Hi, for next year's air shows we need a flying demonstrator of our passenger drone idea: a sub-scale, unmanned craft with three shrouded rotors, and the lit stand it is shown on. Visitors should see one vehicle with a nose and a cabin coming at them, so it stands tipped forward, but it also has to hover outdoors on dry, calm days. It carries no payload. We build two a year. Aim for about €20,000 each including shop hours, with next to nothing for tooling.

To get through halls and into our van, the craft can be at most 2.6 m wide and 2.7 m long, and at most 2.8 m high on its stand. Two people must be able to lift it off, so keep the craft under 30 kg. Try to hold craft and stand together to 80 kg. I want at least 5.4 minutes of hover, the length of our flight routine, and full thrust of at least 1.4 times the weight. Our charging and test gear is 44.4 V and 4.4 kW, so hover has to fit that. It should survive a clumsy touchdown at 1.2 m/s.

In the hall, somebody will lean on the nose, so allow 100 N there. The stand mustn't tip even if all the rotors run up to full power by mistake. We must be able to stop the rotors by hand when the flight computer has hung. The lamps run all day from a 12 V supply in the stand, without draining the flight batteries.

# The design

**What hovering asks of the rotors**

I start from a craft of 24 kg with wires and paint, which weighs 235 N. One rotor sits at the nose and two at the shoulders, so the cabin lies between them and the front ring becomes the nose. A cowl over the front ring makes it look like one vehicle, but it roofs about half of that throat. I estimate that it takes back a third of the rotor's thrust.

The centre of gravity therefore goes 350 mm ahead of the side rotors. The front rotor, 1,400 mm ahead of them, then bears 350/1,400, a quarter of the weight: 59 N, against 88 N on each side rotor. With the cowl's loss all three rotors work equally hard.

At 660 mm diameter a disc has 0.342 m². Ideal power for 88 N is 88 × √(88 / (2 × 1.2 × 0.342)) = 910 W. With real blades and motors I expect about 4.4 kW for the craft. Rotors of 500 mm would make a smaller craft, but power rises as the diameter falls: 4.4 × 660/500 = 5.8 kW, which the test gear can't supply. So it is 660 mm, and the craft comes out 2,300 mm wide and 2,364 mm long.

**Driving the blades directly**

Hover takes about 2.8 N m at each rotor. A 9620 outrunner of 140 rpm/V gives 0.068 N m per ampere, so its continuous 48 A is 3.3 N m and 68 A is 4.6 N m. That needs no belt or gearbox. I buy the wound stator, magnet ring and carbon blades, and machine the bell, carrier and C45 mast. Two 6900 bearings carry each bell.

A 26 g blade with its mass at about 165 mm pulls 0.026 × 0.165 × 565² = 1.4 kN at 5,400 rpm, and I allow 1.6 kN. A 124 mm hoop joins the blade lugs and keeps that pull off the bell's thin wall. The liner's radius is 333.5 mm, which leaves 3.5 mm at the tips. The grille stands 29 mm above the front blades' tips, and I expect them to rise by up to 19 mm.

**Yaw with an odd number of rotors**

The side rotors turn against each other, which leaves the front rotor's 2.8 N m. Tilting the whole front rotor would cancel it, but the pivot would have to carry motor and thrust inside the ring. Two vanes in its outflow do it with small forces: 2.8 N m over the 1.05 m to the centre of gravity is 2.7 N sideways.

The vanes have 120 mm chord, swing ±20° and pivot near quarter chord. Their 10 N m of yaw takes 4.8 N on each; even at mid-chord, 35 mm behind the pivot, that is 0.17 N m, so a 2 N m servo is enough for each. Each vane comes out of the finished shell: undo two screws from below and the coupler's set screw, slide it 30 mm forward and let it drop.

**A tube frame inside a light shell**

A load-bearing glass-epoxy shell would be stiff and light, but it needs moulds and many hours of lay-up for two craft a year. I let 6061-T6 tubes carry the loads and form the skins from 0.8 mm ABS over simple forms. Laser-cut 3 mm birch plywood holds the skins and the round throats. The cost aim decides this.

Three cross spars of 25 × 1 mm and two keels of 25 × 1.2 mm meet in slit clamps, so none of them is drilled. At each side rotor a 16 × 1.5 mm cross tube passes whole, 14 mm ahead of the mast, and a strut runs aft to the rear spar. If the cross tube carried the full 144 N alone, it would see 144 × 344 / 227 mm³ = 218 MPa where it leaves the spar. The main spar would see 144 × 570 / 435 = 189 MPa at the keel. Both are under the 240 MPa yield even without the strut, but the cross tube by only 9%, on an estimated thrust and without fatigue. The strut's share must be worked out before release.

Two 5 mm plywood beams carry the nose ring. They ride on the front spar, with their tails in the front bulkhead.

**Landing on bent tubes**

Each leg is a 16 × 0.8 mm tube, held at the keel and again at the foot of a bulkhead, then bent outward so that it springs. If the legs give 20 mm, stopping from 1.2 m/s takes 1.2² / 0.02 = 72 m/s², about 7 g. If the rotors still hold the weight up, a rear leg then carries some 480 N on a 231 mm arm: 111 N m over 138 mm³ is 800 MPa. Plain tube would stay bent, so the legs are 42CrMo4, bent soft and then hardened to 38 HRC.

**A stand that can't tip**

The craft is pitched 32° nose down, so its thrust pulls forward. Without counting on the cowl's loss, full thrust is 3 × 144 = 432 N, on average 1.48 m from the base's front edge: 640 N m. Ballast under the column would have a lever of only 0.56 m. A 27 kg plate on a long rear beam has 1.8 m, and with the other weights it gives about 800 N m. The same moment under the column would take 88 kg of ballast.

The stand is welded from sawn S235 tube and laser-cut plate behind a blue acrylic panel. Four tapered posts pass through the hull's floor into funnels under the systems plate. The craft seats itself there and takes four M8 screws, and a plywood floor plate behind the front bulkhead takes its pull down the slope.

**Power, stopping and wiring**

Two six-cell packs of 12 Ah in series hold 44.4 × 12 = 533 Wh. They feed a slow 200 A fuse, a removable link, a contactor and two copper bus bars, and from there three 100 A speed controllers that hang in the rotors' wash. Two stop buttons, one at the stern and one under the hull, and the arming switch open the contactor's loop directly, without the flight controller, and the radio's kill channel opens the contactor too.

Battery leads are 16 mm² and controller feeds 6 mm². The motor leads run along the cross tubes and the front strut. On show, the link sits in a second socket on the stand's rear beam, and a cable inside the column brings 12 V to the lamps alone.

**Putting it together and getting back in**

Two spars and the keels come first, then the wings, nose and bulkheads, electrics, hull and legs. The harness is laid before the upper skins close the rings. Speed controllers, vanes and rotors follow, then the grille and cowl. The packs go in after the craft is on its stand, and slide on their tray to trim it. Later, six screws open the shoulder panel over the packs, and one thumb screw frees the canopy over the avionics.

**Check against the brief**

- Size: met. The craft is 2,300 mm wide and 2,364 mm long, and stands about 2.5 m high, against 2.6, 2.7 and 2.8 m.
- Craft under 30 kg: met at an estimated 24 kg. Lifting it off is still to be tried, with two people on steps: the side rings hang 2.2 m up, and the craft must slide 0.3 m up its posts.
- Craft and stand at 80 kg: missed. The stand adds up to about 69 kg, so the pair is near 93 kg. The ballast is the price of not tipping. Can you accept the extra 13 kg, or is 80 kg worth a dearer aluminium frame, which I would have to work out together with its ballast?
- 5.4 minutes on 4.4 kW: to be tested outdoors on a dry, calm day. That would use 396 Wh, 74% of the packs. The power has no margin; if it takes more, the cowl must shrink or the craft lose weight.
- Thrust of 1.4 times the weight: to be tested; I expect (2 × 144 + 96) / 235 = 1.6 for up to 10 s. Then the motors' continuous 48 A allows only (2 × 103 + 69) / 235 = 1.17, short of 1.4. Are 10 s enough for you, or must I fit larger motors and battery plugs?
- Touchdown at 1.2 m/s: to be tested with a drop. The 800 MPa counts on four feet landing together; one foot first must be worked out beforehand, and may need a thicker leg tube.
- 100 N on the nose: to be tested. The front spar sees about 61 MPa, but the ring ahead of the beams depends on its bonded box.
- No tipping at full thrust: met, 800 against 640 N m.
- Stop by hand without the flight computer: met by the radio's kill channel, as a hung computer still passes the receiver its 5 V. The stop button at the stern works too, but on the stand it is about 2.3 m up, out of many people's reach. A second one in the same loop is therefore under the hull, about 1.7 m up, where someone behind the stand can reach it. On landing it stays nearly 70 mm off flat ground, even when the legs have given 35 mm.
- Lamps from 12 V: met. The craft's draw about 2.7 A and the stand's 3 A, each through its own 4 A fuse.
- Two a year at €20,000: not costed; parts and shop hours must still be added up. Formed skins, laser-cut plywood and stock tube serve it.

Weak spots remain. The cowl costs thrust. Full thrust draws about 205 A. A 150 A fuse could blow under that in the air and drop the craft, so the fuse is a slow 200 A one. Full thrust must stay brief even then, as the battery plugs carry only 160 A for long, and each motor 48 A. After 10 s the flight controller must therefore ease each motor back to 48 A, which isn't in the model yet. The link is rated for 200 A, so the craft needs a larger one or a lower current limit. Leads must still be checked for 205 A. Clamps shut in by the skins can't be retightened, so they are bonded. The front rotor hangs within visitors' reach, so the power link stays out while the hall is open. As that can be forgotten, the stand's 12 V feed runs through a second socket for that same link, and the display plug shuts off the craft's own 12 V. So the lamps stay dark until the link is out of the craft.

design.py (build123d, millimetres) builds the pieces and their assembly, and ends with product, the parts list, where each made piece names the folder of its shop programs. Its other words: bodies: what moves as one, the first standing still; joins: how the copies of a body hold; joints: a tree, each at 0 in the pose drawn; cables: drawn only; order: each copy with the way it comes from, and how far; show: about six seconds of the product at work; yearly: how many are made in a year; spec: the ratings, loads, sizes and flows of such a product; drives: what moves each axis; balances: it walks, flies, swims or balances. Part 1 of 4:

FILE: design.py
"""Three-ring shrouded VTOL demonstrator, nose down on its edge-lit pedestal."""
import functools
import math

from build123d import *


# The craft's own frame: x to the right, y aft, z along the rotor axes; origin between the side rotors, on the skins' parting
PITCH, HEIGHT = 32, 2220
POSE = Pos(0, 0, HEIGHT) * Rot(PITCH, 0, 0)
SIDE_X, NOSE_Y = 720, -1400  # rotor axes
HOLE = {3: 3.4, 4: 4.5, 5: 5.5, 8: 9}  # clearance holes
PILOT = 2.3  # for 2.9 tapping screws
BOND = 0.15  # glue line

SKIN, TOP, BOTTOM = 0.8, 56, -78
SKIRT, LEAN = 4, 1  # each shell's form runs on past its rim, with this draft
THROAT_R, LINER = 333.5, 0.8
DUCT_R = THROAT_R + LINER + BOND
LIP_R, LIP_Z, DISH = 40, 44, 55  # inlet lip: radius, height where the liner begins, angle to which it is formed
UPPER_SEAM_Y, LOWER_SEAM_Y, FORMER_SEAM_Y, ROOT_X = -600, -1048, -880, 336  # seams, faired with filler under the paint
LAP_Z, LAP_IN, LAP_SKIRT = -8, 1, 18  # the upper skins' straight skirts lap down over those of the lower ones, which are smaller by LAP_IN
JOGGLE, JOGGLE_RAMP, SEAM_STRAP, TAIL_WEB = 15, 6, (30, 2), (5, 18)  # hull and nose upper skin ramp down and run on under their neighbours; the centre seam lies on straps
# Outlines of the right half, nose to tail, as circles (x, y, r) that tangents join; r < 0 is hollow
NOSE_RING, SIDE_RING = (0, -1420), (726, 4)
RIM = [(*NOSE_RING, 440), (394, -915, -120), (372, -335, -66), (*SIDE_RING, 424), (1024, 482, 22), (0, 1250, -800)]
CROWN = [(*NOSE_RING, 375), (390, -915, -150), (338, -392, -165), (*SIDE_RING, 374), (965, 356, 20), (0, 1170, -800)]
SOLE = [(*NOSE_RING, 395), (382, -912, -150), (352, -300, -120), (*SIDE_RING, 350), (965, 392, 20), (0, 1205, -800)]
HULL_Z = -320  # the hull's underside
HULL_RIM = [(0, -775, 255), (110, 190, 205)]
HULL_SOLE = [(0, -750, 130), (110, -30, 110)]
HUMP_RIM = [(155, -190, 72), (282, 310, 40), (0, 1225, -900)]
HUMP_CROWN = [(150, -50, 40), (258, 236, 28), (0, 925, -700)]
SPINE_RIM = [(0, -205, 24), (0, 170, 30)]
SPINE_CROWN = [(0, -40, 5), (0, 70, 5)]
BORDER = [(168, -196, 84), (-190, 40, 500), (340, 352, 16)]  # the shoulder panel's flange
# Shells as (outline at the foot, outline of the flat, height of the foot, height of the flat)
UPPER, LOWER = (RIM, CROWN, 2, TOP), ([(x, y, r - LAP_IN) for x, y, r in RIM], SOLE, LAP_Z - SKIRT, BOTTOM)
HULL = (HULL_RIM, HULL_SOLE, -6, HULL_Z)
HUMP, SPINE = (HUMP_RIM, HUMP_CROWN, TOP - SKIRT, 116), (SPINE_RIM, SPINE_CROWN, TOP - SKIRT, 145)
STERN = Pos(0, 354, -152) * Rot(62, 0, 0)  # a flat on the hull's stern, z inward, for the controls
HULL_BLEND, SPINE_BLEND, HUMP_BLEND = 18, 10, 5
FORE_HATCH = [(180, -975, 30), (130, -700, 52), (0, -460, 100)]  # deck openings
AFT_HATCH = [(165, -165, 30), (245, 262, 48)]
PANEL_SCREWS = [(260, -135), (298, 60), (337, 338)]
PASS_D = 12  # holes for the spigots of the lamp and camera pods
VENTS = [(x, y) for x in (-60, -40, -20, 0, 20, 40, 60) for y in (-840, -820, -100, -80)]  # they air and drain the hull
VENT_D = 12

# Cowl and canopy: half ellipses through rows (y, half width, top) from the open end, the tip's y, the rim's height
PLATE = 3  # plywood, and the ABS of the frames
CANOPY_Z = TOP + PLATE
GRILLE_Z = CANOPY_Z + 0.5
COWL_Z = GRILLE_Z + PLATE
COWL = ([(-1040, 252, 142), (-1095, 312, 151), (-1145, 332, 153), (-1205, 312, 149), (-1287, 270, 138), (-1407, 192, 113), (-1486, 109, 90)], -1532, COWL_Z)
CANOPY = ([(-1038, 246, 139), (-920, 241, 178), (-780, 225, 203), (-640, 197, 208), (-520, 160, 195), (-420, 115, 167), (-365, 76, 133)], -322, CANOPY_Z)
GLAZING, LEDGE = 0.8, 14  # the canopy's wall; width of the frames under cowl and canopy
LATCH_Y, TONGUE = -310, 10
COWL_POSTS = [(372, -1290), (180, -985)]
POST_D = 8
# Grille: a close pair of vanes on the centre line and single ones round the ring
GRILLE_PAIR, GRILLE_STEP, GRILLE_EACH_SIDE = 12, 35, 4
GRILLE_IN, GRILLE_OUT, GRILLE_HUB = 76, 347, 96  # the bell lifts out between the vanes' inner ends
GRILLE_T, GRILLE_SLOT, GRILLE_LOW = 1.5, 2.5, 48  # 29 over the blade tips, which rise by up to 19 at full thrust
BADGE_Y, BADGE_W, BADGE_L, BADGE_RIM, BADGE_PEG = -1405, 116, 84, 8, 4
FIN_Y, FIN_Z, FIN_PEG = -905, 30, 8
FIN = [(255, -937, 27, 53, 15), (300, -917, 29, 27, 10), (332, FIN_Y, FIN_Z, 7, 5)]  # sections (x, y, z, half chord, half thickness)
POD_W, POD_FRONT, POD_BACK, POD_TOP, POD_WALL = 130, -815, -705, 232, 1.6  # camera pod on the canopy
CAMERA, LENS_D, CAMERA_Z, CAMERA_WIRE_Y = 19, 14, 217, -755
HEADLIGHT_AT, HEADLIGHT_TILT = (112, -230, 108), 50
HEADLIGHT, BEZEL = (104, 28, 6), (148, 44)
HEADLIGHT_SUNK, HEADLIGHT_FLOOR, HEADLIGHT_SCREWS, HEADLIGHT_TAP = 3, 3, 60, 5.5
KEY_HOLE = 7  # lets a key reach a covered screw
BAR_AT, BAR_YAW, BAR_TILT = (334, -1324), -9.5, 58  # light bars beside the cowl
BAR, BAR_RISE, BAR_SCREWS, BAR_FLOOR, BAR_LEDS = (136, 30, 12), 18, 122, 3.5, 6
BAR_WIRE, WIRE_HOLE = (295, -1282, 68), 5  # the bars' leads enter the cowl's flanks and come off with it
BAR_ARM = [(252, -1316, 14), (396, -1334, 10), (388, -1286, 12), (262, -1278, 12)]
STRIP_Z, STRIP_W, STRIP_T = -76, 12, 2.5  # LED strip low in each throat
STRIP_GAP = 42  # degrees; the front strip leaves the yaw vanes their way out
BEACON_Y, BEACON_Z, STEM_D, STEM_WALL = -1760, -130, 8, 1

SPAR_D, SPAR_WALL, SPAR_Z = 25, 1, -19.5
STRUT_D, STRUT_WALL = 16, 1.5
STRUT_RUN = 385  # from a rotor axis to the spar behind it
FRONT_SPAR_Y = NOSE_Y + STRUT_RUN
TUBE_Y = -14  # each cross tube passes whole ahead of its mast
SPARS = {"front": (FRONT_SPAR_Y, 546), "main": (TUBE_Y, 746), "rear": (STRUT_RUN, 1560)}  # y, length
KEEL_X, KEEL_Z, KEEL_WALL, KEEL_PAST = 150, -46.5, 1.2, 18
CROSS_TUBE_L, STRUT_L = 750, 360
LEG_WALL, LEG_HRC = 0.8, 38  # the legs are the landing springs: chrome-moly tube, hardened and tempered
LEG_SEAT, LEG_CLAMP_Z, LEG_UPRIGHT = 13.5, (-288, -306), 265  # a leg begins so far under its keel's axis, and is held again at the foot of the front or the rear bulkhead
LEG_BEND, LEG_OUT, LEG_SPLAY = (75, 64), 190, (-27, 79)  # knee's angle and radius; the springy part beyond it; its way in plan, front and rear
CLAMP_T, CLAMP_RISE, SLIT, CLAMP_PLAY, LEAD_IN = 8, 18, 2, 0.05, 0.5
SPAR_CLAMP, TUBE_CLAMP = (SPAR_D, 48, 16, 35), (STRUT_D, 36, 11, 25)  # tube, width, depth below the tube's axis, screw pitch
BLOCK, EAR, PINCH_AT = 30, 24, 18.5  # cross clamps and tees: bar, reach of the slit ear, place of its screw
RING_W, TEE_W, TEE_REACH = 18, 20, 38
SOCKET_D, PLUG_L, PLUG_FLANGE = STRUT_D + 0.1, 30, 3
HUB_W, HUB_H, HUB_FRONT, HUB_BACK, STRUT_START = 26, 22, -25, 31, 11.5
TUBE_CLAMP_R, WING_CLAMPS = 360, [(300, TUBE_Y), (300, STRUT_RUN), (760, STRUT_RUN)]
WASHER = (12, 4.3, 1)  # ISO 7093 M4, under each clamp screw on plywood
BAY_X, BAY_Y = 215, (-905, 412)  # the open middle between the formers
SIDE_RIBS, NOSE_RIBS, RIB_IN, RIB_LAP = (-15, -40, -65, -90, -115), (-12, -38, -64, -116, -142, -168), 346, 386
CLAMP_RIB = 12  # one more rib stands behind each side ring's outer tube clamp
TAB, TAB_PLAY = 24, 0.2
ROOT_RIB_X, ROOT_RIB_Y, ROOT_TABS, BULKHEAD_TAB_X, BULKHEAD_BAND = 338, (-150, 325), (-100, 110, 280), 234, 30
BULKHEAD_WEB_Z, BULKHEAD_POST = -95, 46
# Two plywood beams carry the nose ring: they ride on the front spar, and their tails lie in the front bulkhead
BEAM_X, BEAM_YAW, BEAM_T, BEAM_L = 259, 18, 5, 385
BEAM_Z, BEAM_END_Z, BEAM_TONGUE = -73, -26, (-50, -26, 10)  # lower edge at the spar and at the front; the tail's lower and upper edge and length
BEAM_TABS = [(0, 90, 12), (320, TAB, 1.5)]  # place, length and top of the tabs through the nose former
BEAM_HOLES = [(-165, 24), (-105, 30), (105, 32), (165, 28), (225, 22)]
TRAY, TRAY_Z, TRAY_CLAMP_PITCH = (352, 250, 3), KEEL_Z + CLAMP_RISE, 200  # battery tray and systems plate, each on four keel clamps
TRAY_TOP = TRAY_Z + TRAY[2]
BULKHEAD_Y = (-800, -160)
LEGS = [(x, y + PLATE / 2 + CLAMP_RISE) for y in BULKHEAD_Y for x in (-KEEL_X, KEEL_X)]
TRAY_Y, SYSTEMS_Y = 205, -635  # the packs lie aft, so that the cowled front rotor bears only a quarter of the weight
MOUNT_PITCH, MOUNT_D, MOUNT_NOSE = 200, 20, (14, 8)  # pedestal mount: four M8 on a 200 square; each post's tip and the length of its taper
MOUNTS = [(x * MOUNT_PITCH / 2, SYSTEMS_Y + y * MOUNT_PITCH / 2) for y in (-1, 1) for x in (-1, 1)]
MOUNT_SEAT, MOUNT_FUNNEL, MOUNT_GUIDE = (20.4, 16), (44, 32), 21  # bore and depth of a socket's seat and of its mouth; the floor plate's holes
FLOOR_PLATE, FLOOR_WINDOW = (236, 430), (170, 200)
INLET_AT, INLET_D = (62, -482), 16
FLOOR_STOP_AT = (-62, -400)  # the second stop button, where a hand clears the pedestal's head plate
STERN_PLATE, STERN_PITCH, LINK_D, SWITCH_D = (200, 50, 1.5), 65, 24, 12
STOP_D, STOP_COLLAR, STOP_HEAD, STOP_RISE, STOP_IN = 16, (20, 5), (30, 14), 27, 34  # 16 mm emergency stop
STERN_HOLES = [(-STERN_PITCH, SWITCH_D + 0.5), (0, STOP_D + 0.2), (STERN_PITCH, LINK_D + 0.5)]

# Rotor drives: 9620 outrunners built from stator and magnet ring; only bell, cap, mast and nut show
BLADE_R, BLADE_ROOT, BLADE_T, BLADES = 330, (57, 76), 5, 3
BLADE = [(74, 22, 4.4, 0), (92, 34, 5.5, 14), (126, 48, 5.5, 16), (200, 43, 4, 10), (290, 30, 2.4, 7), (BLADE_R - 0.2, 15, 1.2, 6)]  # r, chord, thickness, angle
LUG_R, LUG_W, LUG_T, LUG_FILLET, BLADE_BOLT, BLADE_HOLE = 72, 26, 6, 5, (65, 7), 4.1
HOOP_D = 124  # joins the lugs, and takes each blade's pull of 1.6 kN off the bell's wall
BELL_D, BELL_Z, BELL_TOP, BELL_ROOF, BELL_VENT = 110, 20, 60, 3, (36, 24)  # vents: radius of their circle, diameter
BOSS_D, CAP_Z, CAP_H, CAP_SCREW_R = 36, 78, 7, 14.5
BOSS_TOP = CAP_Z - 0.3  # the outer rings stand proud, so that the cap clamps them
BEARING_D, BEARING_OD, BEARING_W, BEARING_RING, SHOULDER_D = 10, 22, 6, 13.8, 19  # 6900
BEARING_Z = (58.5, CAP_Z - BEARING_W)
MAST_FIT = BEARING_D - 0.01  # g6: the lower inner ring slides under the preload; the upper one is set with removable retaining compound
WAVE_H, GROOVE_D, GROOVE_W, GROOVE_Z = 0.8, 9.6, 1.1, CAP_Z - 0.1  # wave washer; groove for a DIN 471 circlip
MAST_END, MAST_THREAD, MAST_TOP, COLLAR_D, SEAT_D, CARRIER_Z = -46, 8, 81, 15, 13, 16
CARRIER_HUB, CARRIER_FLANGE, CARRIER_VENT, CARRIER_PIN_Z, PIN_D = 22, (62, 2), (18.5, 14), 22, 3
STATOR_D, STATOR_BORE, STATOR_Z, STATOR_H, SLOTS = 96, 56, 31, 20, 36
SLOT_MOUTH = 1.6  # parts the tooth tips, and lets the winding needle in
MAGNET_D, MAGNET_BACK, MAGNET_Z, MAGNET_H, POLES = 106, 102, 29, 24, 42
PHASE_D, GROMMET_HOLE, TIE_R, STRUT_TIE_R = 8, 12, (66, 100, 190), (110, 180, 250)
# Each speed controller hangs in its rotor's wash, on spacers that pass through the liner to a plywood hanger
ESC, ESC_SCREWS, ESC_EAR, ESC_Z, HANGER = (36, 84, 19), 94, 2, -36, (112, 24)  # the hanger's length, and its depth below the screws
ESC_ANGLES, FEED_WAY = (-23, 203, 54), (-1, 1, -1)  # place round each throat, and the way from there to its feed
GROMMET_TURN, GROMMET_Z = 17, (ESC_Z + 9, ESC_Z - 9)

# Yaw vanes under the front rotor
# With its front bracket unscrewed from below and its set screw slack, a vane slides forward by VANE_SLIDE and drops out
VANE_X, VANE_Z, VANE_CHORD, VANE_NOSE, VANE_THICK, VANE_HALF, VANE_WALL, VANE_RANGE, VANE_SLIDE = 95, -56, 120, 25, 12, 280, 0.9, 20, 30
SHAFT_D, SHAFT_Y, VANE_PIN_Y, VANE_PIN_D = 6, (-1733, -1056.5), 240, 2
BUSH_D, BUSH_L, BUSH_FLANGE = 8, 7, 12
BUSH_Y, SERVO_Y, BRACKET_W = 324, -1037, 18  # bush flanges from the rotor's axis; underside of the servo's ears
VANE_LUG, VANE_FOOT, VANE_POST_AT, SERVO_BRACKET_SCREWS = 14, (44, 44, 2.5), (14, -1745), (-1069, -1047)
SERVO_CASE, SERVO_AXIS, SERVO_DOWN, SERVO_EARS, SERVO_SPLINE = (40.4, 20, 36.7), 10.1, 26.7, (54.5, 2.5), (5.9, 11.6, 15.4)  # standard 40 x 20 servo
SERVO_HOLES = [(x, y) for x in (-34.85, 14.65) for y in (-5, 5)]
COUPLER_D, COUPLER_L, COUPLER_Y, COUPLER_SCREW, COUPLER_FLOOR, SPLINE_TAP = 14, 18, -1049, 12, 5, 5

# Battery, power distribution and avionics
PACK, PAD, STRAP_W, STRAP_PITCH = (75, 190, 58), 3, 20, 110
PACKS_W, PACKS_H = 2 * PACK[0] + PAD, TRAY[2] + PAD + PACK[2]  # what the straps go round
FUSE, FUSE_AT, FUSE_SCREWS = (30, 70, 24), (112, 205), 50
SENSOR, SENSOR_AT = (22, 44, 16), (-112, 262)
CONTACTOR, CONTACTOR_AT, CONTACTOR_SCREWS = (44, 80, 22), (-112, 165), 60
FEED_FUSE, FEED_FUSE_AT = (14, 40, 14), (-158, 175)
CONTROLLER, CONTROLLER_AT, DAMPER_PITCH = (44, 68, 16), (0, -560), (64, 60)
DAMPER_D, DAMPER_H, DAMPER_NECK = 15, 13, 8  # hollow silicone balls, 0.55 N/mm each: 32 Hz under 55 g, against 70 Hz of the rotors in hover
RECEIVER, RECEIVER_AT, GPS_D, GPS_AT = (44, 26, 13), (-110, -945), 52, (0, -945)
BUS, BUS_AT, BUS_GAP, BUS_FLOOR, BUS_PITCH, BUS_SCREWS = (112, 14, 6), (0, TUBE_Y), 26, 8, 18, 100
BUS_Z, BUS_CLAMP_X = SPAR_Z + CLAMP_RISE, 70  # the holder stands on two clamps on the main spar
LAMP_PLUG, LAMP_PLUG_AT = (9, 26, 7), (228, -190)  # the headlights' leads part here when the shoulder panel comes off
BOARD, BOARD_CORNER, BOARD_AT, BOARD_HOLES, SPACER_H = (150, 90, 1.6), 3, (0, -695), (140, 80), 12
# Connectors on the supply board: name and place
BOARD_PLUGS = {"battery": (-57, 37), "controller": (-33, 39), "left servo": (-6, 39), "right servo": (27, 39), "display": (54, 37)}
LAMPS = ("left ring", "left headlight", "left fin", "left bar", "beacon", "front ring", "right bar", "right fin", "right headlight", "right ring")
BOARD_PLUGS |= {name: (-54 + 12 * k, -39) for k, name in enumerate(LAMPS)}

# Pedestal, in the floor's frame
PANEL_W, PANEL_Z, PANEL_H, PANEL_Y, PANEL_T, EDGE_STRIP = 820, 12, 1470, -900, 3, (12, 4)
# A counterweight at the end of a long beam holds it down with 800 N m against the 640 N m of full thrust about its front edge
BASE_T, BASE_FOOT, BASE_SPINE, BASE_PAD = 6, 68, 76, (310, 80)
WEIGHT, WEIGHT_Y = (580, 300, 20), 900
TUBE, TUBE_WALL, COLUMN, COLUMN_WALL, RAIL_Z, CAP_T = 30, 2, 60, 3, (1100, 1425), 4
HEAD, HEAD_T, HEAD_Z = 236, 8, -345  # the head plate's top, in the craft's frame
COLUMN_TOP = (POSE * Pos(0, SYSTEMS_Y, HEAD_Z - HEAD_T)).position
COLUMN_HOLES, COLUMN_HOLE_D, DRAIN_D = (130, 1480), 12, 5
GUSSET = (120, 150)
FEED_BOX, FEED_BOX_Y, STRIP_FEED_X = (46, 80, 30), -200, 60
LINK_PLATE, LINK_PLATE_Y = (44, 56, 3), -40  # stands on the rear beam, with a second socket for the craft's power link

LOW = (Align.CENTER, Align.CENTER, Align.MIN)
HIGH = (Align.CENTER, Align.CENTER, Align.MAX)
CUT = Mode.SUBTRACT
FAR = 2500
ROTORS = [(-SIDE_X, 0), (SIDE_X, 0), (0, NOSE_Y)]
NOSE = Pos(0, NOSE_Y)
HUBS = [Pos(*at) for at in ROTORS]
HANGERS = [hub * Rot(0, 0, a) * Location((DUCT_R, 0, ESC_Z), (0, -90, 0)) for hub, a in zip(HUBS, ESC_ANGLES)]  # z toward the rotor's axis, x up
BEAMS = [Pos(side * BEAM_X, FRONT_SPAR_Y) * Rot(0, 0, side * BEAM_YAW - 90) for side in (-1, 1)]
GRILLE = [NOSE * Pos(x, x * x / DUCT_R / 2) * Rot(0, 0, -90) for x in (-GRILLE_PAIR, GRILLE_PAIR)]
GRILLE += [NOSE * Rot(0, 0, -90 + side * k * GRILLE_STEP) for k in range(1, GRILLE_EACH_SIDE + 1) for side in (-1, 1)]


# ---------------------------------------------------------------- Outlines and shells
def pair(points):
    """Each point (x, ...) on the left, then each on the right."""
    return [(side * x, *rest) for side in (-1, 1) for x, *rest in points]


def both(half):
    """The circles of a whole outline, anticlockwise, from those of its right half."""
    return half + [(-x, y, r) for x, y, r in reversed(half) if x]


def belt(circles, inset=0.0):
    """The closed outline of arcs and tangents round the circles, moved in by inset."""
    ways = [math.atan2(b[1] - a[1], b[0] - a[0]) - math.acos((a[2] - b[2]) / math.dist(a[:2], b[:2])) for a, b in zip(circles, circles[1:] + circles[:1])]
    on = lambda c, way: Vector(c[0] + (c[2] - inset) * math.cos(way), c[1] + (c[2] - inset) * math.sin(way))
    edges = []
    for k, c in enumerate(circles):
        turn = (ways[k] - ways[k - 1]) % math.tau - math.tau * (c[2] < 0)
        edges.append(Edge.make_three_point_arc(on(c, ways[k - 1]), on(c, ways[k - 1] + turn / 2), on(c, ways[k])))
        edges.append(Edge.make_line(on(c, ways[k]), on(circles[(k + 1) % len(circles)], ways[k])))
    return Wire(edges)


def flank(shell, share, wall):
    """A shell's flank is a quarter ellipse from rim (share 0) to flat (1): its circles there, the wall's inset and the height."""
    rim, flat, foot, top = shell
    up, lean, turn = math.copysign(1, top - foot), math.radians(LEAN), math.radians(LEAN + (90 - LEAN) * share)
    inward, rise = 1 - math.cos(turn) / math.cos(lean), (math.sin(turn) - math.sin(lean)) / (1 - math.sin(lean))
    return [tuple(a + (b - a) * inward for a, b in zip(p, q)) for p, q in zip(rim, flat)], wall * (1 - inward), foot + (top - up * wall - foot) * rise


def mound(shell, wall=0.0):
    """A shell's outer body; with wall, the room inside it."""
    return Solid.make_loft([belt(both(circles), inset).moved(Pos(0, 0, z)) for circles, inset, z in (flank(shell, k / 8, wall) for k in range(9))])


@functools.cache
def skirted(side, wall=0.0):
    """The upper (1) or lower (-1) wing shell with the straight skirt that laps the other."""
    shell = UPPER if side > 0 else LOWER
    rim, _, foot, _ = shell
    ends = [(wall, foot), (wall - LAP_SKIRT * math.tan(math.radians(LEAN)), foot - side * LAP_SKIRT)]
    return mound(shell, wall).fuse(Solid.make_loft([belt(both(rim), inset).moved(Pos(0, 0, z)) for inset, z in ends], ruled=True))


def even(rows, count=24):
    """Rows at even steps, on curves that pass through the given ones and never overshoot them."""
    steps = [math.dist(a, b) for a, b in zip(rows, rows[1:])]
    rates = [[(v - u) / h for u, v in zip(a, b)] for a, b, h in zip(rows, rows[1:], steps)]
    slopes = [rates[0], *([2 * p * q / (p + q) if p * q > 0 else 0 for p, q in zip(a, b)] for a, b in zip(rates, rates[1:])), rates[-1]]
    out = []
    for i in range(count):
        s, k = i * sum(steps) / (count - 1), 0
        while k < len(steps) - 1 and s > steps[k]:
            s, k = s - steps[k], k + 1
        t, h = s / steps[k], steps[k]
        out.append([(1 + 2 * t) * (1 - t) ** 2 * a + t * (1 - t) ** 2 * h * p + t * t * (3 - 2 * t) * b + t * t * (t - 1) * h * q for a, b, p, q in zip(rows[k], rows[k + 1], slopes[k], slopes[k + 1])])
    return out


def hood_rows(shell, wall=0.0):
    """The rows of cowl or canopy, rounded off to the tip; with wall, those of the room inside."""
    rows, tip, base = shell
    (y, half, top), foot = rows[-1], base - SKIRT
    rows = even(rows + [(y + (tip - y) * (1 - f * f), half * f, foot + (top - foot) * f) for f in (0.8, 0.6, 0.4, 0.25)])
    out = []
    for k, (y, half, top) in enumerate(rows):
        a, b = rows[max(k - 1, 0)], rows[min(k + 1, len(rows) - 1)]
        shift = wall * (k / (len(rows) - 1)) ** 4
        slopes = [abs((b[i] - a[i]) / (b[0] - a[0])) for i in (1, 2)]
        out.append((y - shift * math.copysign(1, tip - rows[0][0]), *(size + m * shift - wall * math.hypot(1, m) for size, m in zip((half, top), slopes))))
    return out


def arch(y, half, top, foot, lean=4):
    high = (top - foot) / (1 - math.sin(math.radians(lean)))
    points = [(half * math.cos(t) / math.cos(math.radians(lean)), y, top - high + high * math.sin(t)) for t in (math.radians(lean + (90 - lean) * k / 8) for k in range(17))]
    return Wire([Edge.make_spline(points, parameters=list(range(17))), Edge.make_line(points[-1], points[0])])


def hood(shell, wall=0.0):
    """The outer body of cowl or canopy; with wall, the room inside it."""
    return Solid.make_loft([arch(*row, shell[2] - SKIRT) for row in hood_rows(shell, wall)])


def footprint(shell, wall=0.0):
    """The plan of cowl or canopy."""
    right = sorted(((half, y) for y, half, _ in hood_rows(shell, wall)), key=lambda p: p[1])
    left = [(-x, y) for x, y in right]
    return Face(Wire([Edge.make_spline(right), Edge.make_line(right[-1], left[-1]), Edge.make_spline(left[::-1]), Edge.make_line(left[0], right[0])]))


def dish(wall=0.0):
    """What the inlet lip takes from the upper skin, about its rotor's axis."""
    radius, centre_z = LIP_R - wall, TOP + BOND - LIP_R
    centre_r = DUCT_R + math.sqrt(LIP_R**2 - (LIP_Z - centre_z) ** 2)
    low = (centre_r - radius * math.sin(math.radians(DISH)), centre_z + radius * math.cos(math.radians(DISH)))
    high = (centre_r, centre_z + radius)
    with BuildPart() as part:
        with BuildSketch(Plane.XZ):
            with BuildLine():
                RadiusArc(low, high, radius)
                Polyline(high, (centre_r, TOP + 5), (0, TOP + 5), (0, low[1]), low)
            make_face()
        revolve(axis=Axis.Z)
    return part.part


@functools.cache
def upper_body(wall=0.0):
    return skirted(1, wall).cut(*[Pos(*at) * dish(wall) for at in ROTORS])


def blended(first, second, radius):
    whole = first.fuse(second)
    on = lambda solid, edge: solid.shell().distance_to(edge @ 0.5) < 0.02
    return whole.fillet(radius, [edge for edge in whole.edges() if on(first, edge) and on(second, edge)])


@functools.cache
def lower_body(wall=0.0):
    return blended(skirted(-1, wall), mound(HULL, wall).cut(STERN * region(z1=wall)), HULL_BLEND + wall)


@functools.cache
def panel_body(wall=0.0):
    flange = region(z0=TOP - 2 * SKIRT, z1=TOP + SKIN - wall)
    return blended(blended(mound(HUMP, wall), mound(SPINE, wall), SPINE_BLEND + wall), flange, HUMP_BLEND + wall)


def region(x0=-FAR, x1=FAR, y0=-FAR, y1=FAR, z0=-FAR, z1=FAR):
    return Solid.make_box(x1 - x0, y1 - y0, z1 - z0, Plane((x0, y0, z0)))


def other_hand(part):
    with BuildPart() as left:
        add(part.mirror(Plane.YZ))
    return left.part


# ---------------------------------------------------------------- Skins
FIT = SKIN + BOND  # from a skin's outside to what is bonded inside it
LOWER_EDGE = -PLATE / 2 - BOND  # the lower skins end under the formers
JOGGLE_END = (UPPER_SEAM_Y - JOGGLE_RAMP - 1, PLATE / 2 + 1)  # y and z: the nose upper skin's joggle stops above the formers
VANE_POSTS = [(x + s * VANE_POST_AT[0], VANE_POST_AT[1]) for x in (-VANE_X, VANE_X) for s in (-1, 1)]


def joggled(body, side, wall, seam, width=FAR):
    """A shell that ramps down to a seam, whose plane looks toward the neighbour."""
    start = seam.offset(-JOGGLE_RAMP)
    beyond = lambda plane: Solid.extrude(Face.make_rect(width, width, plane), plane.z_dir * FAR)
    section = lambda plane, inset: (Face.make_rect(width, width, plane) & skirted(side, inset)).face().outer_wire()
    ramp = Solid.make_loft([section(start, wall), section(seam, FIT + wall)], ruled=True)
    return body.cut(beyond(start)).fuse(ramp, skirted(side, FIT + wall) & beyond(seam))


def nose_body(wall=0.0):
    return joggled(upper_body(wall), 1, wall, Plane((0, UPPER_SEAM_Y, 0), x_dir=(1, 0, 0), z_dir=(0, 1, 0)))


def hull_body(wall=0.0):
    body = joggled(lower_body(wall), -1, wall, Plane((0, LOWER_SEAM_Y, 0), x_dir=(1, 0, 0), z_dir=(0, -1, 0)))
    for side in (-1, 1):
        body = joggled(body, -1, wall, Plane((side * ROOT_X, 0, 0), x_dir=(0, 1, 0), z_dir=(side, 0, 0)), 2 * SIDE_X)
    return body


@functools.cache
def deck_cutouts():
    """What is routed out of the upper skins: throats, hatches, screw and post holes, and the slots of the grille."""
    with BuildSketch() as cuts:
        with Locations(*ROTORS):
            Circle(DUCT_R)
        add([Face(belt(both(hatch))) for hatch in (FORE_HATCH, AFT_HATCH)])
        with Locations((0, LATCH_Y), *pair(PANEL_SCREWS)):
            Circle(HOLE[4] / 2)
        with Locations(*pair(COWL_POSTS[:1])):
            Circle(POST_D / 2 + 0.5)
        with Locations(*GRILLE), Locations((GRILLE_OUT - 10, 0)):
            SlotCenterToCenter(21, GRILLE_SLOT)
    return cuts.sketch


def upper_skin(body, **limits):
    with BuildPart() as skin:
        add(body() & region(z0=LAP_Z, **limits))
        add(body(SKIN), mode=CUT)
        extrude(deck_cutouts(), amount=2 * TOP, dir=(0, 0, 1), mode=CUT)
        with Locations(*[Location(at, (0, 90, 0)) for at in pair([(FIN[0][0], FIN_Y, FIN_Z)])]):
            Cylinder(FIN_PEG / 2, 60, mode=CUT)
    return skin.part


@functools.cache
def make_upper_skin_right():
    return upper_skin(upper_body, x0=BOND, y0=UPPER_SEAM_Y + BOND)


def make_upper_skin_left():
    return other_hand(make_upper_skin_right())


def make_nose_upper_skin():
    with BuildPart() as skin:
        add(upper_skin(nose_body, y1=UPPER_SEAM_Y + JOGGLE))
        add(region(y0=JOGGLE_END[0], z1=JOGGLE_END[1]), mode=CUT)
    return skin.part


DECK_STRAP_Y = (FORE_HATCH[-1][1] + FORE_HATCH[-1][2] + 2, AFT_HATCH[0][1] - AFT_HATCH[0][2] - 2)


def make_deck_strap():
    """Under the centre seam between the hatches; it takes the canopy's thumb screw."""
    front, back = DECK_STRAP_Y
    with BuildPart() as strap:
        with BuildSketch(Plane.XY.offset(TOP - FIT - PLATE)):
            with Locations((0, (front + back) / 2)):
                RectangleRounded(SEAM_STRAP[0], back - front, 4)
            with Locations((0, LATCH_Y)):
                Circle(2, mode=CUT)
        extrude(amount=PLATE)
    return strap.part


def make_tail_strap():
    """A T section under the centre seam, behind the aft hatch."""
    with BuildPart() as strap:
        for width, depth in (SEAM_STRAP, TAIL_WEB):
            add((mound(UPPER, FIT) & region(x0=-width / 2, x1=width / 2, y0=AFT_HATCH[1][1] + AFT_HATCH[1][2] + 2, z0=2 * PLATE)).cut(mound(UPPER, FIT + depth)))
    return strap.part


# Holes in the floor as (x, y, diameter, height of the flat)
KEY_HOLES = pair([(VANE_X, COUPLER_Y - COUPLER_SCREW, KEY_HOLE, BOTTOM)])
HULL_HOLES = [(*at, size, HULL_Z) for places, size in ((MOUNTS, MOUNT_D + 3), (VENTS, VENT_D), (LEGS, STRUT_D + 3), ([INLET_AT], INLET_D + 0.5), ([FLOOR_STOP_AT], STOP_D + 0.2)) for at in places] + KEY_HOLES
NOSE_HOLES = [(0, BEACON_Y, STEM_D + 1, BOTTOM), *KEY_HOLES, *((*at, HOLE[4], BOTTOM) for at in VANE_POSTS)]
FLOOR_DRILL = 20


def lower_skin(body, holes, **limits):
    with BuildPart() as skin:
        add(body() & region(z1=LOWER_EDGE, **limits))
        add(body(SKIN), mode=CUT)
        add([Solid.make_cylinder(d / 2, FLOOR_DRILL, Plane((x, y, z - SKIN))) for x, y, d, z in holes], mode=CUT)
    return skin.part


@functools.cache
def make_lower_skin_right():
    return lower_skin(lower_body, [(SIDE_X, 0, 2 * DUCT_R, BOTTOM)], x0=ROOT_X + BOND, y0=LOWER_SEAM_Y)


def make_lower_skin_left():
    return other_hand(make_lower_skin_right())


def vane_slots():
    """The ways by which the vanes' front ends drop out of the nose."""
    end, mouth = SHAFT_Y[0] - VANE_SLIDE - 3, NOSE_Y - VANE_HALF - 20
    with BuildSketch() as slots:
        with Locations(*pair([(VANE_X, (end + mouth) / 2)])):
            RectangleRounded(VANE_LUG + 1, mouth - end, 4)
    return slots.sketch


def make_nose_lower_skin():
    with BuildPart() as skin:
        add(lower_skin(lower_body, [(0, NOSE_Y, 2 * DUCT_R, BOTTOM), *NOSE_HOLES], y1=LOWER_SEAM_Y - BOND))
        extrude(vane_slots(), amount=2 * BOTTOM, dir=(0, 0, 1), mode=CUT)
    return skin.part


def make_hull():
    with BuildPart() as hull:
        add(lower_skin(hull_body, HULL_HOLES, x0=-ROOT_X - JOGGLE, x1=ROOT_X + JOGGLE, y0=LOWER_SEAM_Y - JOGGLE))
        for x, size in STERN_HOLES:
            with Locations(STERN * Pos(x, 0)):
                Cylinder(size / 2, 2 * PLATE, mode=CUT)
    return hull.part


def make_stern_plate():
    with BuildPart() as plate:
        with BuildSketch():
            RectangleRounded(*STERN_PLATE[:2], 10)
            for x, size in STERN_HOLES:
                with Locations((x, 0)):
                    Circle(size / 2, mode=CUT)
        extrude(amount=STERN_PLATE[2])
    return plate.part


@functools.cache
def badge_pegs():
    """Where the badge's two pegs meet the cowl."""
    x = (BADGE_W - BADGE_RIM) / 2
    top = max(p.Z for p, _ in hood(COWL).find_intersection_points(Axis((x, BADGE_Y, 0), (0, 0, 1))))
    return pair([(x, BADGE_Y, round(top, 1))])


def make_cowl():
    with BuildPart() as cowl:
        add(hood(COWL) & region(z0=COWL_Z + BOND))
        add(hood(COWL, SKIN), mode=CUT)
        with Locations(*badge_pegs()):
            Cylinder(BADGE_PEG / 2 + 0.25, FAR, mode=CUT)
        with Locations(Location((0, *BAR_WIRE[1:]), (0, 90, 0))):
            Cylinder(WIRE_HOLE / 2, 2 * BAR_WIRE[0], mode=CUT)
    return cowl.part


def make_canopy():
    with BuildPart() as canopy:
        add(hood(CANOPY) & region(z0=CANOPY_Z + BOND))
        add(hood(CANOPY, GLAZING), mode=CUT)
        with Locations((0, CAMERA_WIRE_Y)):
            Cylinder(PASS_D / 2, FAR, mode=CUT)
    return canopy.part


HEADLIGHT_WIRE = (HEADLIGHT_AT[0], HEADLIGHT_AT[1] + 8)
HEADLIGHT_FACE = [Pos(at) * Rot(HEADLIGHT_TILT, 0, 0) for at in pair([HEADLIGHT_AT])]
HEADLIGHT_SCREW_PLACES = [face * Pos(s * HEADLIGHT_SCREWS / 2, 0, -HEADLIGHT_SUNK - HEADLIGHT_FLOOR) * Rot(180, 0, 0) for face in HEADLIGHT_FACE for s in (-1, 1)]
KEY_WAY = 40


@functools.cache
def panel_plan():
    with BuildSketch() as plan:
        add(Face(belt(both(BORDER))))
        with Locations(*pair(PANEL_SCREWS)):
            Circle(HOLE[4] / 2, mode=CUT)
        with Locations(*pair([HEADLIGHT_WIRE])):
            Circle(PASS_D / 2, mode=CUT)
    return plan.sketch


def make_shoulder_panel():
    with BuildPart() as panel:
        extrude(Pos(0, 0, TOP - 1) * panel_plan(), amount=FAR, dir=(0, 0, 1))
        add(panel_body(), mode=Mode.INTERSECT)
        add(panel_body(SKIN), mode=CUT)
        with Locations(*HEADLIGHT_SCREW_PLACES):
            Cylinder(KEY_HOLE / 2, KEY_WAY, align=LOW, mode=CUT)
    return panel.part


# ---------------------------------------------------------------- Duct liners
STRIP_LEAD_Z, LINER_GAP, NOTCH_W = STRIP_Z + STRIP_W + 4, 0.1, BUSH_FLANGE + 2
STRIP_LEADS = (-9, 189, 90)  # where each strip's lead passes its liner
NOTCHES = [a + s * math.degrees(math.asin(VANE_X / THROAT_R)) for a in (90, 270) for s in (-1, 1)]
GROMMETS = [[(a + way * GROMMET_TURN, z) for z in GROMMET_Z] for a, way in zip(ESC_ANGLES, FEED_WAY)]  # angle and height in each liner


def liner_holes(ring):
    """Angle, height and diameter of each hole in a liner."""
    tube, spacer = (math.degrees(math.asin(offset / THROAT_R)) for offset in (TUBE_Y, ESC_SCREWS / 2))
    holes = [(a, SPAR_Z, STRUT_D + 0.6) for a in (tube, 90, 180 - tube)] + [(ESC_ANGLES[ring] + s * spacer, ESC_Z, 7.5) for s in (-1, 1)]
    return holes + [(*at, GROMMET_HOLE) for at in GROMMETS[ring]] + [(STRIP_LEADS[ring], STRIP_LEAD_Z, 4)]


def liner(ring):
    with BuildPart() as part:
        with BuildSketch(Plane.XZ), Locations((THROAT_R, BOTTOM)):
            Rectangle(LINER, LIP_Z - BOTTOM, align=Align.MIN)
        revolve(axis=Axis.Z)
        with Locations((0, -THROAT_R)):
            Box(math.radians(LINER_GAP) * THROAT_R, 10, FAR, mode=CUT)  # the seam, at the front
        for angle, z, size in liner_holes(ring):
            with Locations(Rot(0, 0, angle) * Location((THROAT_R, 0, z), (0, 90, 0))):
                Cylinder(size / 2, 10, mode=CUT)
        for angle in NOTCHES if ring == 2 else ():
            with BuildSketch(Plane.YZ.rotated((0, 0, angle)).offset(THROAT_R)), Locations((0, BOTTOM)):
                SlotCenterToCenter(2 * (VANE_Z - BOTTOM), NOTCH_W, rotation=90)
            extrude(amount=5, both=True, mode=CUT)
    return part.part


def make_liner_left():
    return liner(0)


def make_liner_right():
    return liner(1)


def make_nose_liner():
    return liner(2)


# ---------------------------------------------------------------- Cowl frame, grille and canopy frame
BAR_FOOT = [Pos(side * BAR_AT[0], BAR_AT[1], COWL_Z) * Rot(0, 0, side * BAR_YAW) for side in (-1, 1)]
BAR_FACE = Pos(0, 0, BAR_RISE) * Rot(BAR_TILT, 0, 0)
BAR_FOOT_SCREWS = pair([(BAR_SCREWS / 2, 12)])
GRILLE_TAB = 14


def make_grille_vane():
    with BuildPart() as vane:
        with BuildSketch(Plane.XZ):
            Polygon((GRILLE_IN, GRILLE_LOW), (THROAT_R - 3, GRILLE_LOW), (THROAT_R, LIP_Z), (DUCT_R, LIP_Z), (DUCT_R, -PLATE / 2), (GRILLE_OUT, -PLATE / 2), (GRILLE_OUT, TOP - 2), (GRILLE_OUT - 20, GRILLE_Z),
                    (GRILLE_IN + GRILLE_TAB, GRILLE_Z), (GRILLE_IN + GRILLE_TAB, COWL_Z), (GRILLE_IN, COWL_Z), align=None)
        extrude(amount=GRILLE_T / 2, both=True)
    return vane.part


def make_cowl_frame():
    back = COWL[0][0][0]
    with BuildPart() as frame:
        with BuildSketch(Plane.XY.offset(GRILLE_Z)):
            add(footprint(COWL))
            add(footprint(COWL, LEDGE) & region(y1=back - LEDGE), mode=CUT)
            with Locations((0, NOSE_Y)):
                Circle(GRILLE_HUB + 10)
            with Locations((0, (COWL[1] + back) / 2 + 3)):
                Rectangle(20, back - COWL[1] - 16)
            arm = Face(belt(BAR_ARM))
            add([arm, Rot(0, 180, 0) * arm])
            for x, y in pair(COWL_POSTS[1:]):
                with Locations((x, (y + back - 4) / 2)):
                    RectangleRounded(22, y - back + 24, 5)
            with Locations((0, NOSE_Y)):
                Circle(GRILLE_IN + 2, mode=CUT)
            with Locations(*GRILLE), Locations((GRILLE_IN, 0)):
                Rectangle(2 * GRILLE_TAB + TAB_PLAY, GRILLE_T + 2 * TAB_PLAY, mode=CUT)
            with Locations(*pair(COWL_POSTS)):
                Circle(HOLE[4] / 2, mode=CUT)
            with Locations(*[Pos(0, 0, -COWL_Z) * at for at in BAR_FOOT]), Locations(*BAR_FOOT_SCREWS):
                Circle(HOLE[3] / 2, mode=CUT)
        extrude(amount=PLATE, dir=(0, 0, 1))
    return frame.part


def make_canopy_frame():
    front, half, _ = CANOPY[0][0]
    with BuildPart() as frame:
        with BuildSketch(Plane.XY.offset(TOP)):
            add(footprint(CANOPY))
            add(Pos(0, -1) * footprint(CANOPY, LEDGE), mode=CUT)
            with Locations(*pair([(half - LEDGE / 2 - 1, front - 2)])):
                RectangleRounded(LEDGE - 4, 2 * TONGUE, 3)  # tongues that slide under the cowl frame
            post_x, post_y = COWL_POSTS[1]
            inner = post_x + POST_D / 2 + 0.2
            with Locations(*pair([((inner + half - 6) / 2, post_y + TONGUE - 3)])):
                RectangleRounded(half - 6 - inner, 2 * TONGUE, 2)  # ears that centre it from outside the cowl's rear posts
            with Locations((0, LATCH_Y - 6)):
                RectangleRounded(26, 34, 8)
            with Locations((0, LATCH_Y)):
                Circle(HOLE[4] / 2, mode=CUT)
        extrude(amount=PLATE, dir=(0, 0, 1))
    return frame.part


# ---------------------------------------------------------------- Printed fittings
def make_badge():
    with BuildPart() as badge:
        with BuildSketch(Plane.XY.offset(COWL_Z)), Locations((0, BADGE_Y)):
            Ellipse(BADGE_W / 2, BADGE_L / 2)
            Ellipse(BADGE_W / 2 - BADGE_RIM, BADGE_L / 2 - BADGE_RIM, mode=CUT)
            Rectangle(BADGE_W - BADGE_RIM, 2 * BADGE_RIM)
            Rectangle(BADGE_RIM, BADGE_L - BADGE_RIM)
            Ellipse(BADGE_W / 5, BADGE_L / 5)
        extrude(amount=100)
        add(hood(COWL, -PLATE), mode=Mode.INTERSECT)
        add(hood(COWL, -BOND), mode=CUT)
        with Locations(*badge_pegs()), Locations((0, 0, 2)):
            Cylinder(BADGE_PEG / 2, 7, align=HIGH)
    return badge.part


@functools.cache
def make_fin_right():
    root, tip = FIN[0][0], FIN[-1][0]
    with BuildPart() as fin:
        for x, y, z, chord, thick in FIN:
            with BuildSketch(Plane.YZ.offset(x)), Locations((y, z)):
                Ellipse(chord, thick)
        loft()
        add(mound(UPPER, -BOND), mode=CUT)
        with BuildSketch(Plane.YZ.offset(root + 3)), Locations((FIN_Y, FIN_Z)):
            Circle(FIN_PEG / 2 - 0.25)
        extrude(amount=20)
        with Locations(Location((tip, FIN_Y, FIN_Z), (0, 90, 0))):
            CounterBoreHole(2, 3, 1.5)  # the strobe's seat, and its lead's way
    return fin.part


def make_fin_left():
    return other_hand(make_fin_right())


def make_camera_pod():
    middle, length = (POD_FRONT + POD_BACK) / 2, POD_BACK - POD_FRONT
    with BuildPart() as pod:
        for wall, mode in ((0, Mode.ADD), (POD_WALL, CUT)):
            with BuildPart(mode=mode) as body:
                with BuildSketch(Plane.XY.offset(POD_TOP - wall)), Locations((0, middle)):
                    RectangleRounded(POD_W - 2 * wall, length - 2 * wall, 22 - wall)
                extrude(amount=-70)
                fillet(body.edges().group_by(Axis.Z)[-1], 6 - wall)
        add(hood(CANOPY, -BOND), mode=CUT)
        with Locations((0, CAMERA_WIRE_Y, POD_TOP - 1)):
            Cylinder(PASS_D / 2 - 0.25, 33, align=HIGH)
        with Locations((0, CAMERA_WIRE_Y, POD_TOP - 4)):
            Cylinder(3.5, 40, align=HIGH, mode=CUT)
        with Locations(Location((0, CAMERA_WIRE_Y, CAMERA_Z), (90, 0, 0))):
            Cylinder(2.5, PASS_D, align=LOW, mode=CUT)
        with Locations(Location((0, POD_FRONT, CAMERA_Z), (90, 0, 0))):
            Cylinder(LENS_D / 2 + 0.2, 10, mode=CUT)
    return pod.part


@functools.cache
def make_headlight_pod_right():
    face = Plane(HEADLIGHT_FACE[1])
    with BuildPart() as pod:
        with BuildSketch(face), Locations((6, 0)):
            SlotOverall(*BEZEL)
        extrude(amount=-60)
        fillet(pod.faces().sort_by(Axis(face.origin, face.z_dir))[-1].edges(), 3)
        with BuildSketch(face.offset(-HEADLIGHT_SUNK - HEADLIGHT_FLOOR)), Locations((6, 0)):
            SlotOverall(*(size - 2 * POD_WALL for size in BEZEL))
        extrude(amount=-60, mode=CUT)
        add(mound(HUMP, -BOND), mode=CUT)
        with Locations((*HEADLIGHT_WIRE, HEADLIGHT_AT[2] - 2)):
            Cylinder(PASS_D / 2 - 0.3, 26, align=HIGH)
        with BuildSketch(face):
            SlotOverall(HEADLIGHT[0] + 0.6, HEADLIGHT[1] + 0.6)
        extrude(amount=-HEADLIGHT_SUNK, mode=CUT)
        with Locations((*HEADLIGHT_WIRE, HEADLIGHT_AT[2] + 8)):
            Cylinder(3, 40, align=HIGH, mode=CUT)
        with Locations(face), GridLocations(HEADLIGHT_SCREWS, 0, 2, 1):
            Cylinder(HOLE[3] / 2, 10, align=HIGH, mode=CUT)
    return pod.part


def make_headlight_pod_left():
    return other_hand(make_headlight_pod_right())


def make_bar_bracket():
    (_, y0, z0), (_, y1, z1) = ((BAR_FACE * Pos(0, s * BAR[1] / 2)).position for s in (-1, 1))
    with BuildPart() as bracket:
        with BuildSketch(Plane.YZ):
            Polygon((y0, 0), (20, 0), (20, 6), (y1 + 4, z1), (y1, z1), (y0, z0), align=None)
        extrude(amount=BAR[0] / 2, both=True)
        with BuildSketch(Plane.YZ):
            Polygon((y0 + 1.5, 2), (25, 2), (25, z1 + 2), (y1 + 4.5, z1 + 2), align=None)
        extrude(amount=BAR_SCREWS / 2 - 7, both=True, mode=CUT)
        with Locations(BAR_FACE):
            with GridLocations(BAR_SCREWS, 0, 2, 1):
                Cylinder(PILOT / 2, 8, align=HIGH, mode=CUT)
            Cylinder(3, 8, align=HIGH, mode=CUT)
        with Locations(*BAR_FOOT_SCREWS):
            Cylinder(PILOT / 2, 8, align=LOW, mode=CUT)
    return bracket.part


# ---------------------------------------------------------------- Plywood formers, ribs and bulkheads
SLOT = PLATE + TAB_PLAY
SIDE_RIB_AT = [Pos(*SIDE_RING) * Rot(0, 0, a) for a in (CLAMP_RIB, *SIDE_RIBS)]
NOSE_RIB_AT = [Pos(*NOSE_RING) * Rot(0, 0, a) for a in NOSE_RIBS]
PANEL_POSTS = pair(PANEL_SCREWS)
WING_WINDOWS = [(272, -75, 78, 90), (255, 60, 44, 120), (300, 190, 40, 140), (280, 318, 66, 62), (292, -215, 60, 60), (255, -400, 36, 220), (251, -650, 30, 220)]  # x, y, width, length


def former_outline():
    """The room inside the upper skins' skirts; each former's edge is sanded to its skin as formed."""
    return Face(belt(both(RIM), SKIN + BOND / 2))


def ring_window(centre, radius, width, first, last):
    with BuildSketch() as window:
        with BuildLine() as line:
            CenterArc(centre, radius, min(first, last) + 6.5, abs(last - first) - 13)
        SlotArc(line.edge(), width)
    return window.sketch


def clamp_holes(places, clamp):
    return [(x, y + s * clamp[3] / 2) for x, y in places for s in (-1, 1)]


def hanger_notch(k):
    """In a former's throat, for the tab of a speed controller's hanger."""
    return HUBS[k] * Rot(0, 0, ESC_ANGLES[k]) * Pos(DUCT_R, 0) * Face.make_rect(2 * PLATE + TAB_PLAY, TAB + TAB_PLAY)


def make_wing_former():
    with BuildPart() as former:
        with BuildSketch():
            add(former_outline() & region(x0=BOND / 2, y0=FORMER_SEAM_Y + BOND / 2))
            with Locations((SIDE_X, 0)):
                Circle(DUCT_R, mode=CUT)
            with Locations((0, BAY_Y[1] - FAR / 2)):
                RectangleRounded(2 * BAY_X, FAR, 20, mode=CUT)
            for x, y, width, length in WING_WINDOWS:
                with Locations((x, y)):
                    RectangleRounded(width, length, 12, mode=CUT)
            add([ring_window(SIDE_RING, 381, 50, a, b) for a, b in zip((*SIDE_RIBS, -140), (*SIDE_RIBS[1:], -165))], mode=CUT)
            around = (SIDE_X, 0, -DUCT_R - 20)
            add(Face(belt([(1105, 110, 10), (1005, 455, 22), (810, 446, 22), (805, 370, 15), around])), mode=CUT)
            add(Face(belt([(715, 380, 15), (708, 440, 22), (378, 425, 22), (368, 120, 10), around])), mode=CUT)
            with Locations(*SIDE_RIB_AT), Locations((RIB_LAP + 50, 0)):
                Rectangle(100, SLOT, mode=CUT)
            with Locations(*[(ROOT_RIB_X, y) for y in ROOT_TABS]):
                Rectangle(SLOT, TAB + TAB_PLAY, mode=CUT)
            with Locations(*[(BULKHEAD_TAB_X, y) for y in BULKHEAD_Y]):
                Rectangle(TAB + TAB_PLAY, SLOT, mode=CUT)
            with Locations(*PANEL_SCREWS, *clamp_holes(WING_CLAMPS, SPAR_CLAMP), *clamp_holes([(SIDE_X + TUBE_CLAMP_R, TUBE_Y)], TUBE_CLAMP)):
                Circle(HOLE[4] / 2, mode=CUT)
            add(hanger_notch(1), mode=CUT)
        extrude(amount=PLATE / 2, both=True)
    return former.part


def make_nose_former():
    with BuildPart() as former:
        with BuildSketch():
            add(former_outline() & region(y1=FORMER_SEAM_Y - BOND / 2))
            with Locations((0, NOSE_Y)):
                Circle(DUCT_R, mode=CUT)
            with Locations((0, BAY_Y[0] + 50)):
                RectangleRounded(2 * BAY_X, 100, 15, mode=CUT)
            with Locations(*pair([(KEEL_X, FRONT_SPAR_Y - 3)])):
                RectangleRounded(BLOCK + 6, BLOCK + 14, 4, mode=CUT)  # clear the cross clamps
            with Locations((115, GPS_AT[1])):
                RectangleRounded(110, 40, 15, mode=CUT)
            add([ring_window(NOSE_RING, 394, 50, a, b) for a, b in zip(NOSE_RIBS, NOSE_RIBS[1:])], mode=CUT)
            flank_window = Face(belt([(272, -1150, 12), (226, -1030, 16), (196, -1078, 14)]))
            add([flank_window, Rot(0, 180, 0) * flank_window], mode=CUT)
            for along, length, _ in BEAM_TABS:
                with Locations(*BEAMS), Locations((along, 0)):
                    Rectangle(length + TAB_PLAY, BEAM_T + TAB_PLAY, mode=CUT)
            with Locations(*NOSE_RIB_AT), Locations((RIB_LAP + 50, 0)):
                Rectangle(100, SLOT, mode=CUT)
            with Locations(*GRILLE), Locations((GRILLE_OUT - 20, 0)):
                Rectangle(40 + TAB_PLAY, GRILLE_T + TAB_PLAY, mode=CUT)
            with Locations(*pair(COWL_POSTS), *VANE_POSTS, *clamp_holes(pair([(TUBE_CLAMP_R, NOSE_Y + TUBE_Y)]), TUBE_CLAMP)):
                Circle(HOLE[4] / 2, mode=CUT)
            add(hanger_notch(2), mode=CUT)
            with Locations(*pair([(VANE_X, y) for y in SERVO_BRACKET_SCREWS])):
                Circle(HOLE[3] / 2, mode=CUT)
            with Locations((0, BEACON_Y)):
                Circle(STEM_D / 2 + 0.1, mode=CUT)
        extrude(amount=PLATE / 2, both=True)
    return former.part

def ring_rib(circle):
    """A rib along +x from its ring's centre; it is half-lapped with the former."""
    upper, lower = ([(circles[circle][2] - inset, z) for circles, inset, z in (flank(shell, 0.04 + 0.12 * k, FIT) for k in range(9))] for shell in (UPPER, LOWER))
    with BuildPart() as rib:
        with BuildSketch(Plane.XZ):
            with BuildLine():
                Spline(upper)
                Polyline(upper[-1], (RIB_IN, LIP_Z - 8), (RIB_IN, lower[-1][1]), lower[-1])
                Spline(lower)
                Polyline(lower[0], (lower[0][0], -SLOT / 2), (upper[0][0], -SLOT / 2), upper[0])
            make_face()
            with Locations((RIB_IN, 0)):
                Rectangle(2 * (RIB_LAP - RIB_IN), SLOT, mode=CUT)
            with Locations((RIB_LAP - 8, BOTTOM / 2)):
                Circle(18, mode=CUT)
        extrude(amount=PLATE / 2, both=True)
    return rib.part


def make_side_rib():
    return ring_rib(3)


def make_nose_rib():
    return ring_rib(0)


def make_root_rib():
    (front, back), low = ROOT_RIB_Y, BOTTOM + 2 * FIT
    with BuildPart() as rib:
        with BuildSketch(Plane.YZ):
            Polygon((front, low), (back, low), (back, -PLATE / 2), (front, -PLATE / 2), align=None)
            with Locations(*[(y, -PLATE / 2) for y in ROOT_TABS]):
                Rectangle(TAB, 2 * PLATE)
            with Locations((TUBE_Y, 0)):
                SlotCenterToCenter(-2 * SPAR_Z, SPAR_D + 1, rotation=90, mode=CUT)
            with Locations(*[(y, low / 2) for y in (-88, 95, 240)]):
                SlotOverall(100, 46, mode=CUT)
        extrude(amount=PLATE / 2, both=True)
    return rib.part


BEAM_TAIL = (FRONT_SPAR_Y - BULKHEAD_Y[0]) / math.cos(math.radians(BEAM_YAW))  # along the beam, to the bulkhead's middle


def make_nose_beam():
    """Along +x from the front spar toward the nose."""
    top, shoulder, half, (low, high, tongue) = -PLATE / 2, BEAM_TAIL + PLATE, BEAM_TABS[0][1] / 2, BEAM_TONGUE
    with BuildPart() as beam:
        with BuildSketch(Plane.XZ):
            Polygon((shoulder, top), (shoulder, high), (BEAM_TAIL - tongue, high), (BEAM_TAIL - tongue, low), (shoulder, low), (-half, BEAM_Z), (half, BEAM_Z),
                    (BEAM_L, BEAM_END_Z), (BEAM_L, top), align=None)
            for along, length, rise in BEAM_TABS:
                with Locations((along, rise)):
                    Rectangle(length, rise - top + 1, align=(Align.CENTER, Align.MAX))
            with Locations((0, SPAR_Z)):
                SlotOverall(SPAR_D + 3.4, SPAR_D + TAB_PLAY, mode=CUT)  # the spar passes askew
            for along, size in BEAM_HOLES:
                with Locations((along, top - size)):
                    Circle(size / 2, mode=CUT)
        extrude(amount=BEAM_T / 2, both=True)
    return beam.part


def bulkhead(y, tight, web, clamp_z, openings):
    """The hull's section at the bulkhead's narrower face, hung from both wing formers; openings are (x, z, width, height)."""
    cut = Face.make_rect(FAR, FAR, Plane.XZ.offset(-y - tight * PLATE / 2))
    flat = lambda wall: Plane.XZ.offset(-y - tight * PLATE / 2).to_local_coords((cut & mound(HULL, wall)).faces()[0])
    with BuildPart() as wall:
        with BuildSketch(Plane.XZ):
            add(flat(FIT))
            posts = [region(x0=x - BULKHEAD_POST / 2, x1=x + BULKHEAD_POST / 2) for x in (-KEEL_X, KEEL_X)]
            add((flat(BULKHEAD_BAND) & region(y1=web)).cut(*posts), mode=CUT)
            with Locations(*pair([(KEEL_X, clamp_z)])), GridLocations(TUBE_CLAMP[3], 0, 2, 1):
                Circle(HOLE[4] / 2, mode=CUT)
            with Locations((0, -PLATE / 2)):
                Rectangle(2 * BULKHEAD_TAB_X + TAB + 6, 33, align=(Align.CENTER, Align.MAX))
                with Locations(*pair([(BULKHEAD_TAB_X, 0)])):
                    Rectangle(TAB, 2 * PLATE)
            with Locations(*pair([(KEEL_X, 0)])):
                SlotCenterToCenter(-2 * KEEL_Z, SPAR_D + 0.4, rotation=90, mode=CUT)
            with Locations(*pair([(64, web / 2)])):
                SlotOverall(108, -web - 38, mode=CUT)
            for x, z, width, height in openings:
                with Locations((x, z)):
                    Rectangle(width, height, mode=CUT)
        extrude(amount=PLATE / 2, both=True)
    return wall.part


def make_front_bulkhead():
    low, high, tongue = BEAM_TONGUE
    x = (BEAMS[1] * Pos(BEAM_TAIL + (PLATE - tongue) / 2, 0)).position.X
    return bulkhead(BULKHEAD_Y[0], -1, BULKHEAD_WEB_Z, LEG_CLAMP_Z[0], pair([(x, (low + high) / 2, 2 * BEAM_T, high - low + TAB_PLAY)]))


def make_rear_bulkhead():
    return bulkhead(BULKHEAD_Y[1], 1, BOTTOM, LEG_CLAMP_Z[1], [])


def make_floor_plate():
    """Behind the front bulkhead: it guides the pedestal's posts, and takes the craft's pull down their slope."""
    with BuildPart() as plate:
        with BuildSketch():
            with Locations((0, BULKHEAD_Y[0] + PLATE / 2 + BOND + FLOOR_PLATE[1] / 2)):
                RectangleRounded(*FLOOR_PLATE, 20)
            with Locations((0, SYSTEMS_Y)):
                RectangleRounded(*FLOOR_WINDOW, 40, mode=CUT)
            with Locations(*MOUNTS):
                Circle(MOUNT_GUIDE / 2, mode=CUT)
            with Locations(INLET_AT):
                Circle(INLET_D / 2 + 0.25, mode=CUT)
            with Locations(FLOOR_STOP_AT):
                Circle(STOP_D / 2 + 0.1, mode=CUT)
        extrude(amount=PLATE)
    return plate.part


def make_controller_hanger():
    length, below = HANGER
    top = -PLATE / 2 - ESC_Z
    with BuildPart() as hanger:
        with BuildSketch():
            with Locations(((top - below) / 2, 0)):
                RectangleRounded(top + below, length, 4)
            with Locations((top, 0)):
                Rectangle(2 * PLATE, TAB)
            with GridLocations(0, ESC_SCREWS, 1, 2):
                Circle(HOLE[3] / 2, mode=CUT)
        extrude(amount=-PLATE)
    return hanger.part


def grid(at, pitch):
    return [(at[0] + x * pitch[0] / 2, at[1] + y * pitch[1] / 2) for y in (-1, 1) for x in (-1, 1)]


DAMPERS, SPACERS = grid(CONTROLLER_AT, DAMPER_PITCH), grid(BOARD_AT, BOARD_HOLES)
FUSE_HOLES, CONTACTOR_HOLES = ([(x, y + s * pitch / 2) for s in (-1, 1)] for (x, y), pitch in ((FUSE_AT, FUSE_SCREWS), (CONTACTOR_AT, CONTACTOR_SCREWS)))


def make_avionics_plate():
    with BuildPart() as plate:
        with BuildSketch():
            RectangleRounded(DAMPER_PITCH[0] + 16, DAMPER_PITCH[1] + 16, 8)
            with GridLocations(*DAMPER_PITCH, 2, 2):
                Circle(DAMPER_NECK / 2, mode=CUT)
        extrude(amount=PLATE)
    return plate.part


# ---------------------------------------------------------------- Tubes, clamps and posts
KEEL_L = STRUT_RUN - FRONT_SPAR_Y + 2 * KEEL_PAST
STEM_L = PLATE / 2 - BEACON_Z
MAST_HOLE = MAST_THREAD + 0.1
KEEL_DROP = KEEL_Z - SPAR_Z
POSTS = {"panel": (PLATE / 2, TOP - SKIN), "cowl": (PLATE / 2, GRILLE_Z), "vane": (BOTTOM + SKIN, -PLATE / 2)}  # from, to
POST_TAP, POST_DRILL, MOUNT_TAP, MOUNT_DRILL = 11, 14, 22, 27


def tube(size, wall, length):
    """A tube along x, centred."""
    with BuildPart() as part:
        with BuildSketch(Plane.YZ):
            Circle(size / 2)
            Circle(size / 2 - wall, mode=CUT)
        extrude(amount=length / 2, both=True)
    return part.part


def make_front_spar():
    return tube(SPAR_D, SPAR_WALL, SPARS["front"][1])


def make_main_spar():
    return tube(SPAR_D, SPAR_WALL, SPARS["main"][1])


def make_rear_spar():
    return tube(SPAR_D, SPAR_WALL, SPARS["rear"][1])


def make_keel():
    return tube(SPAR_D, KEEL_WALL, KEEL_L)
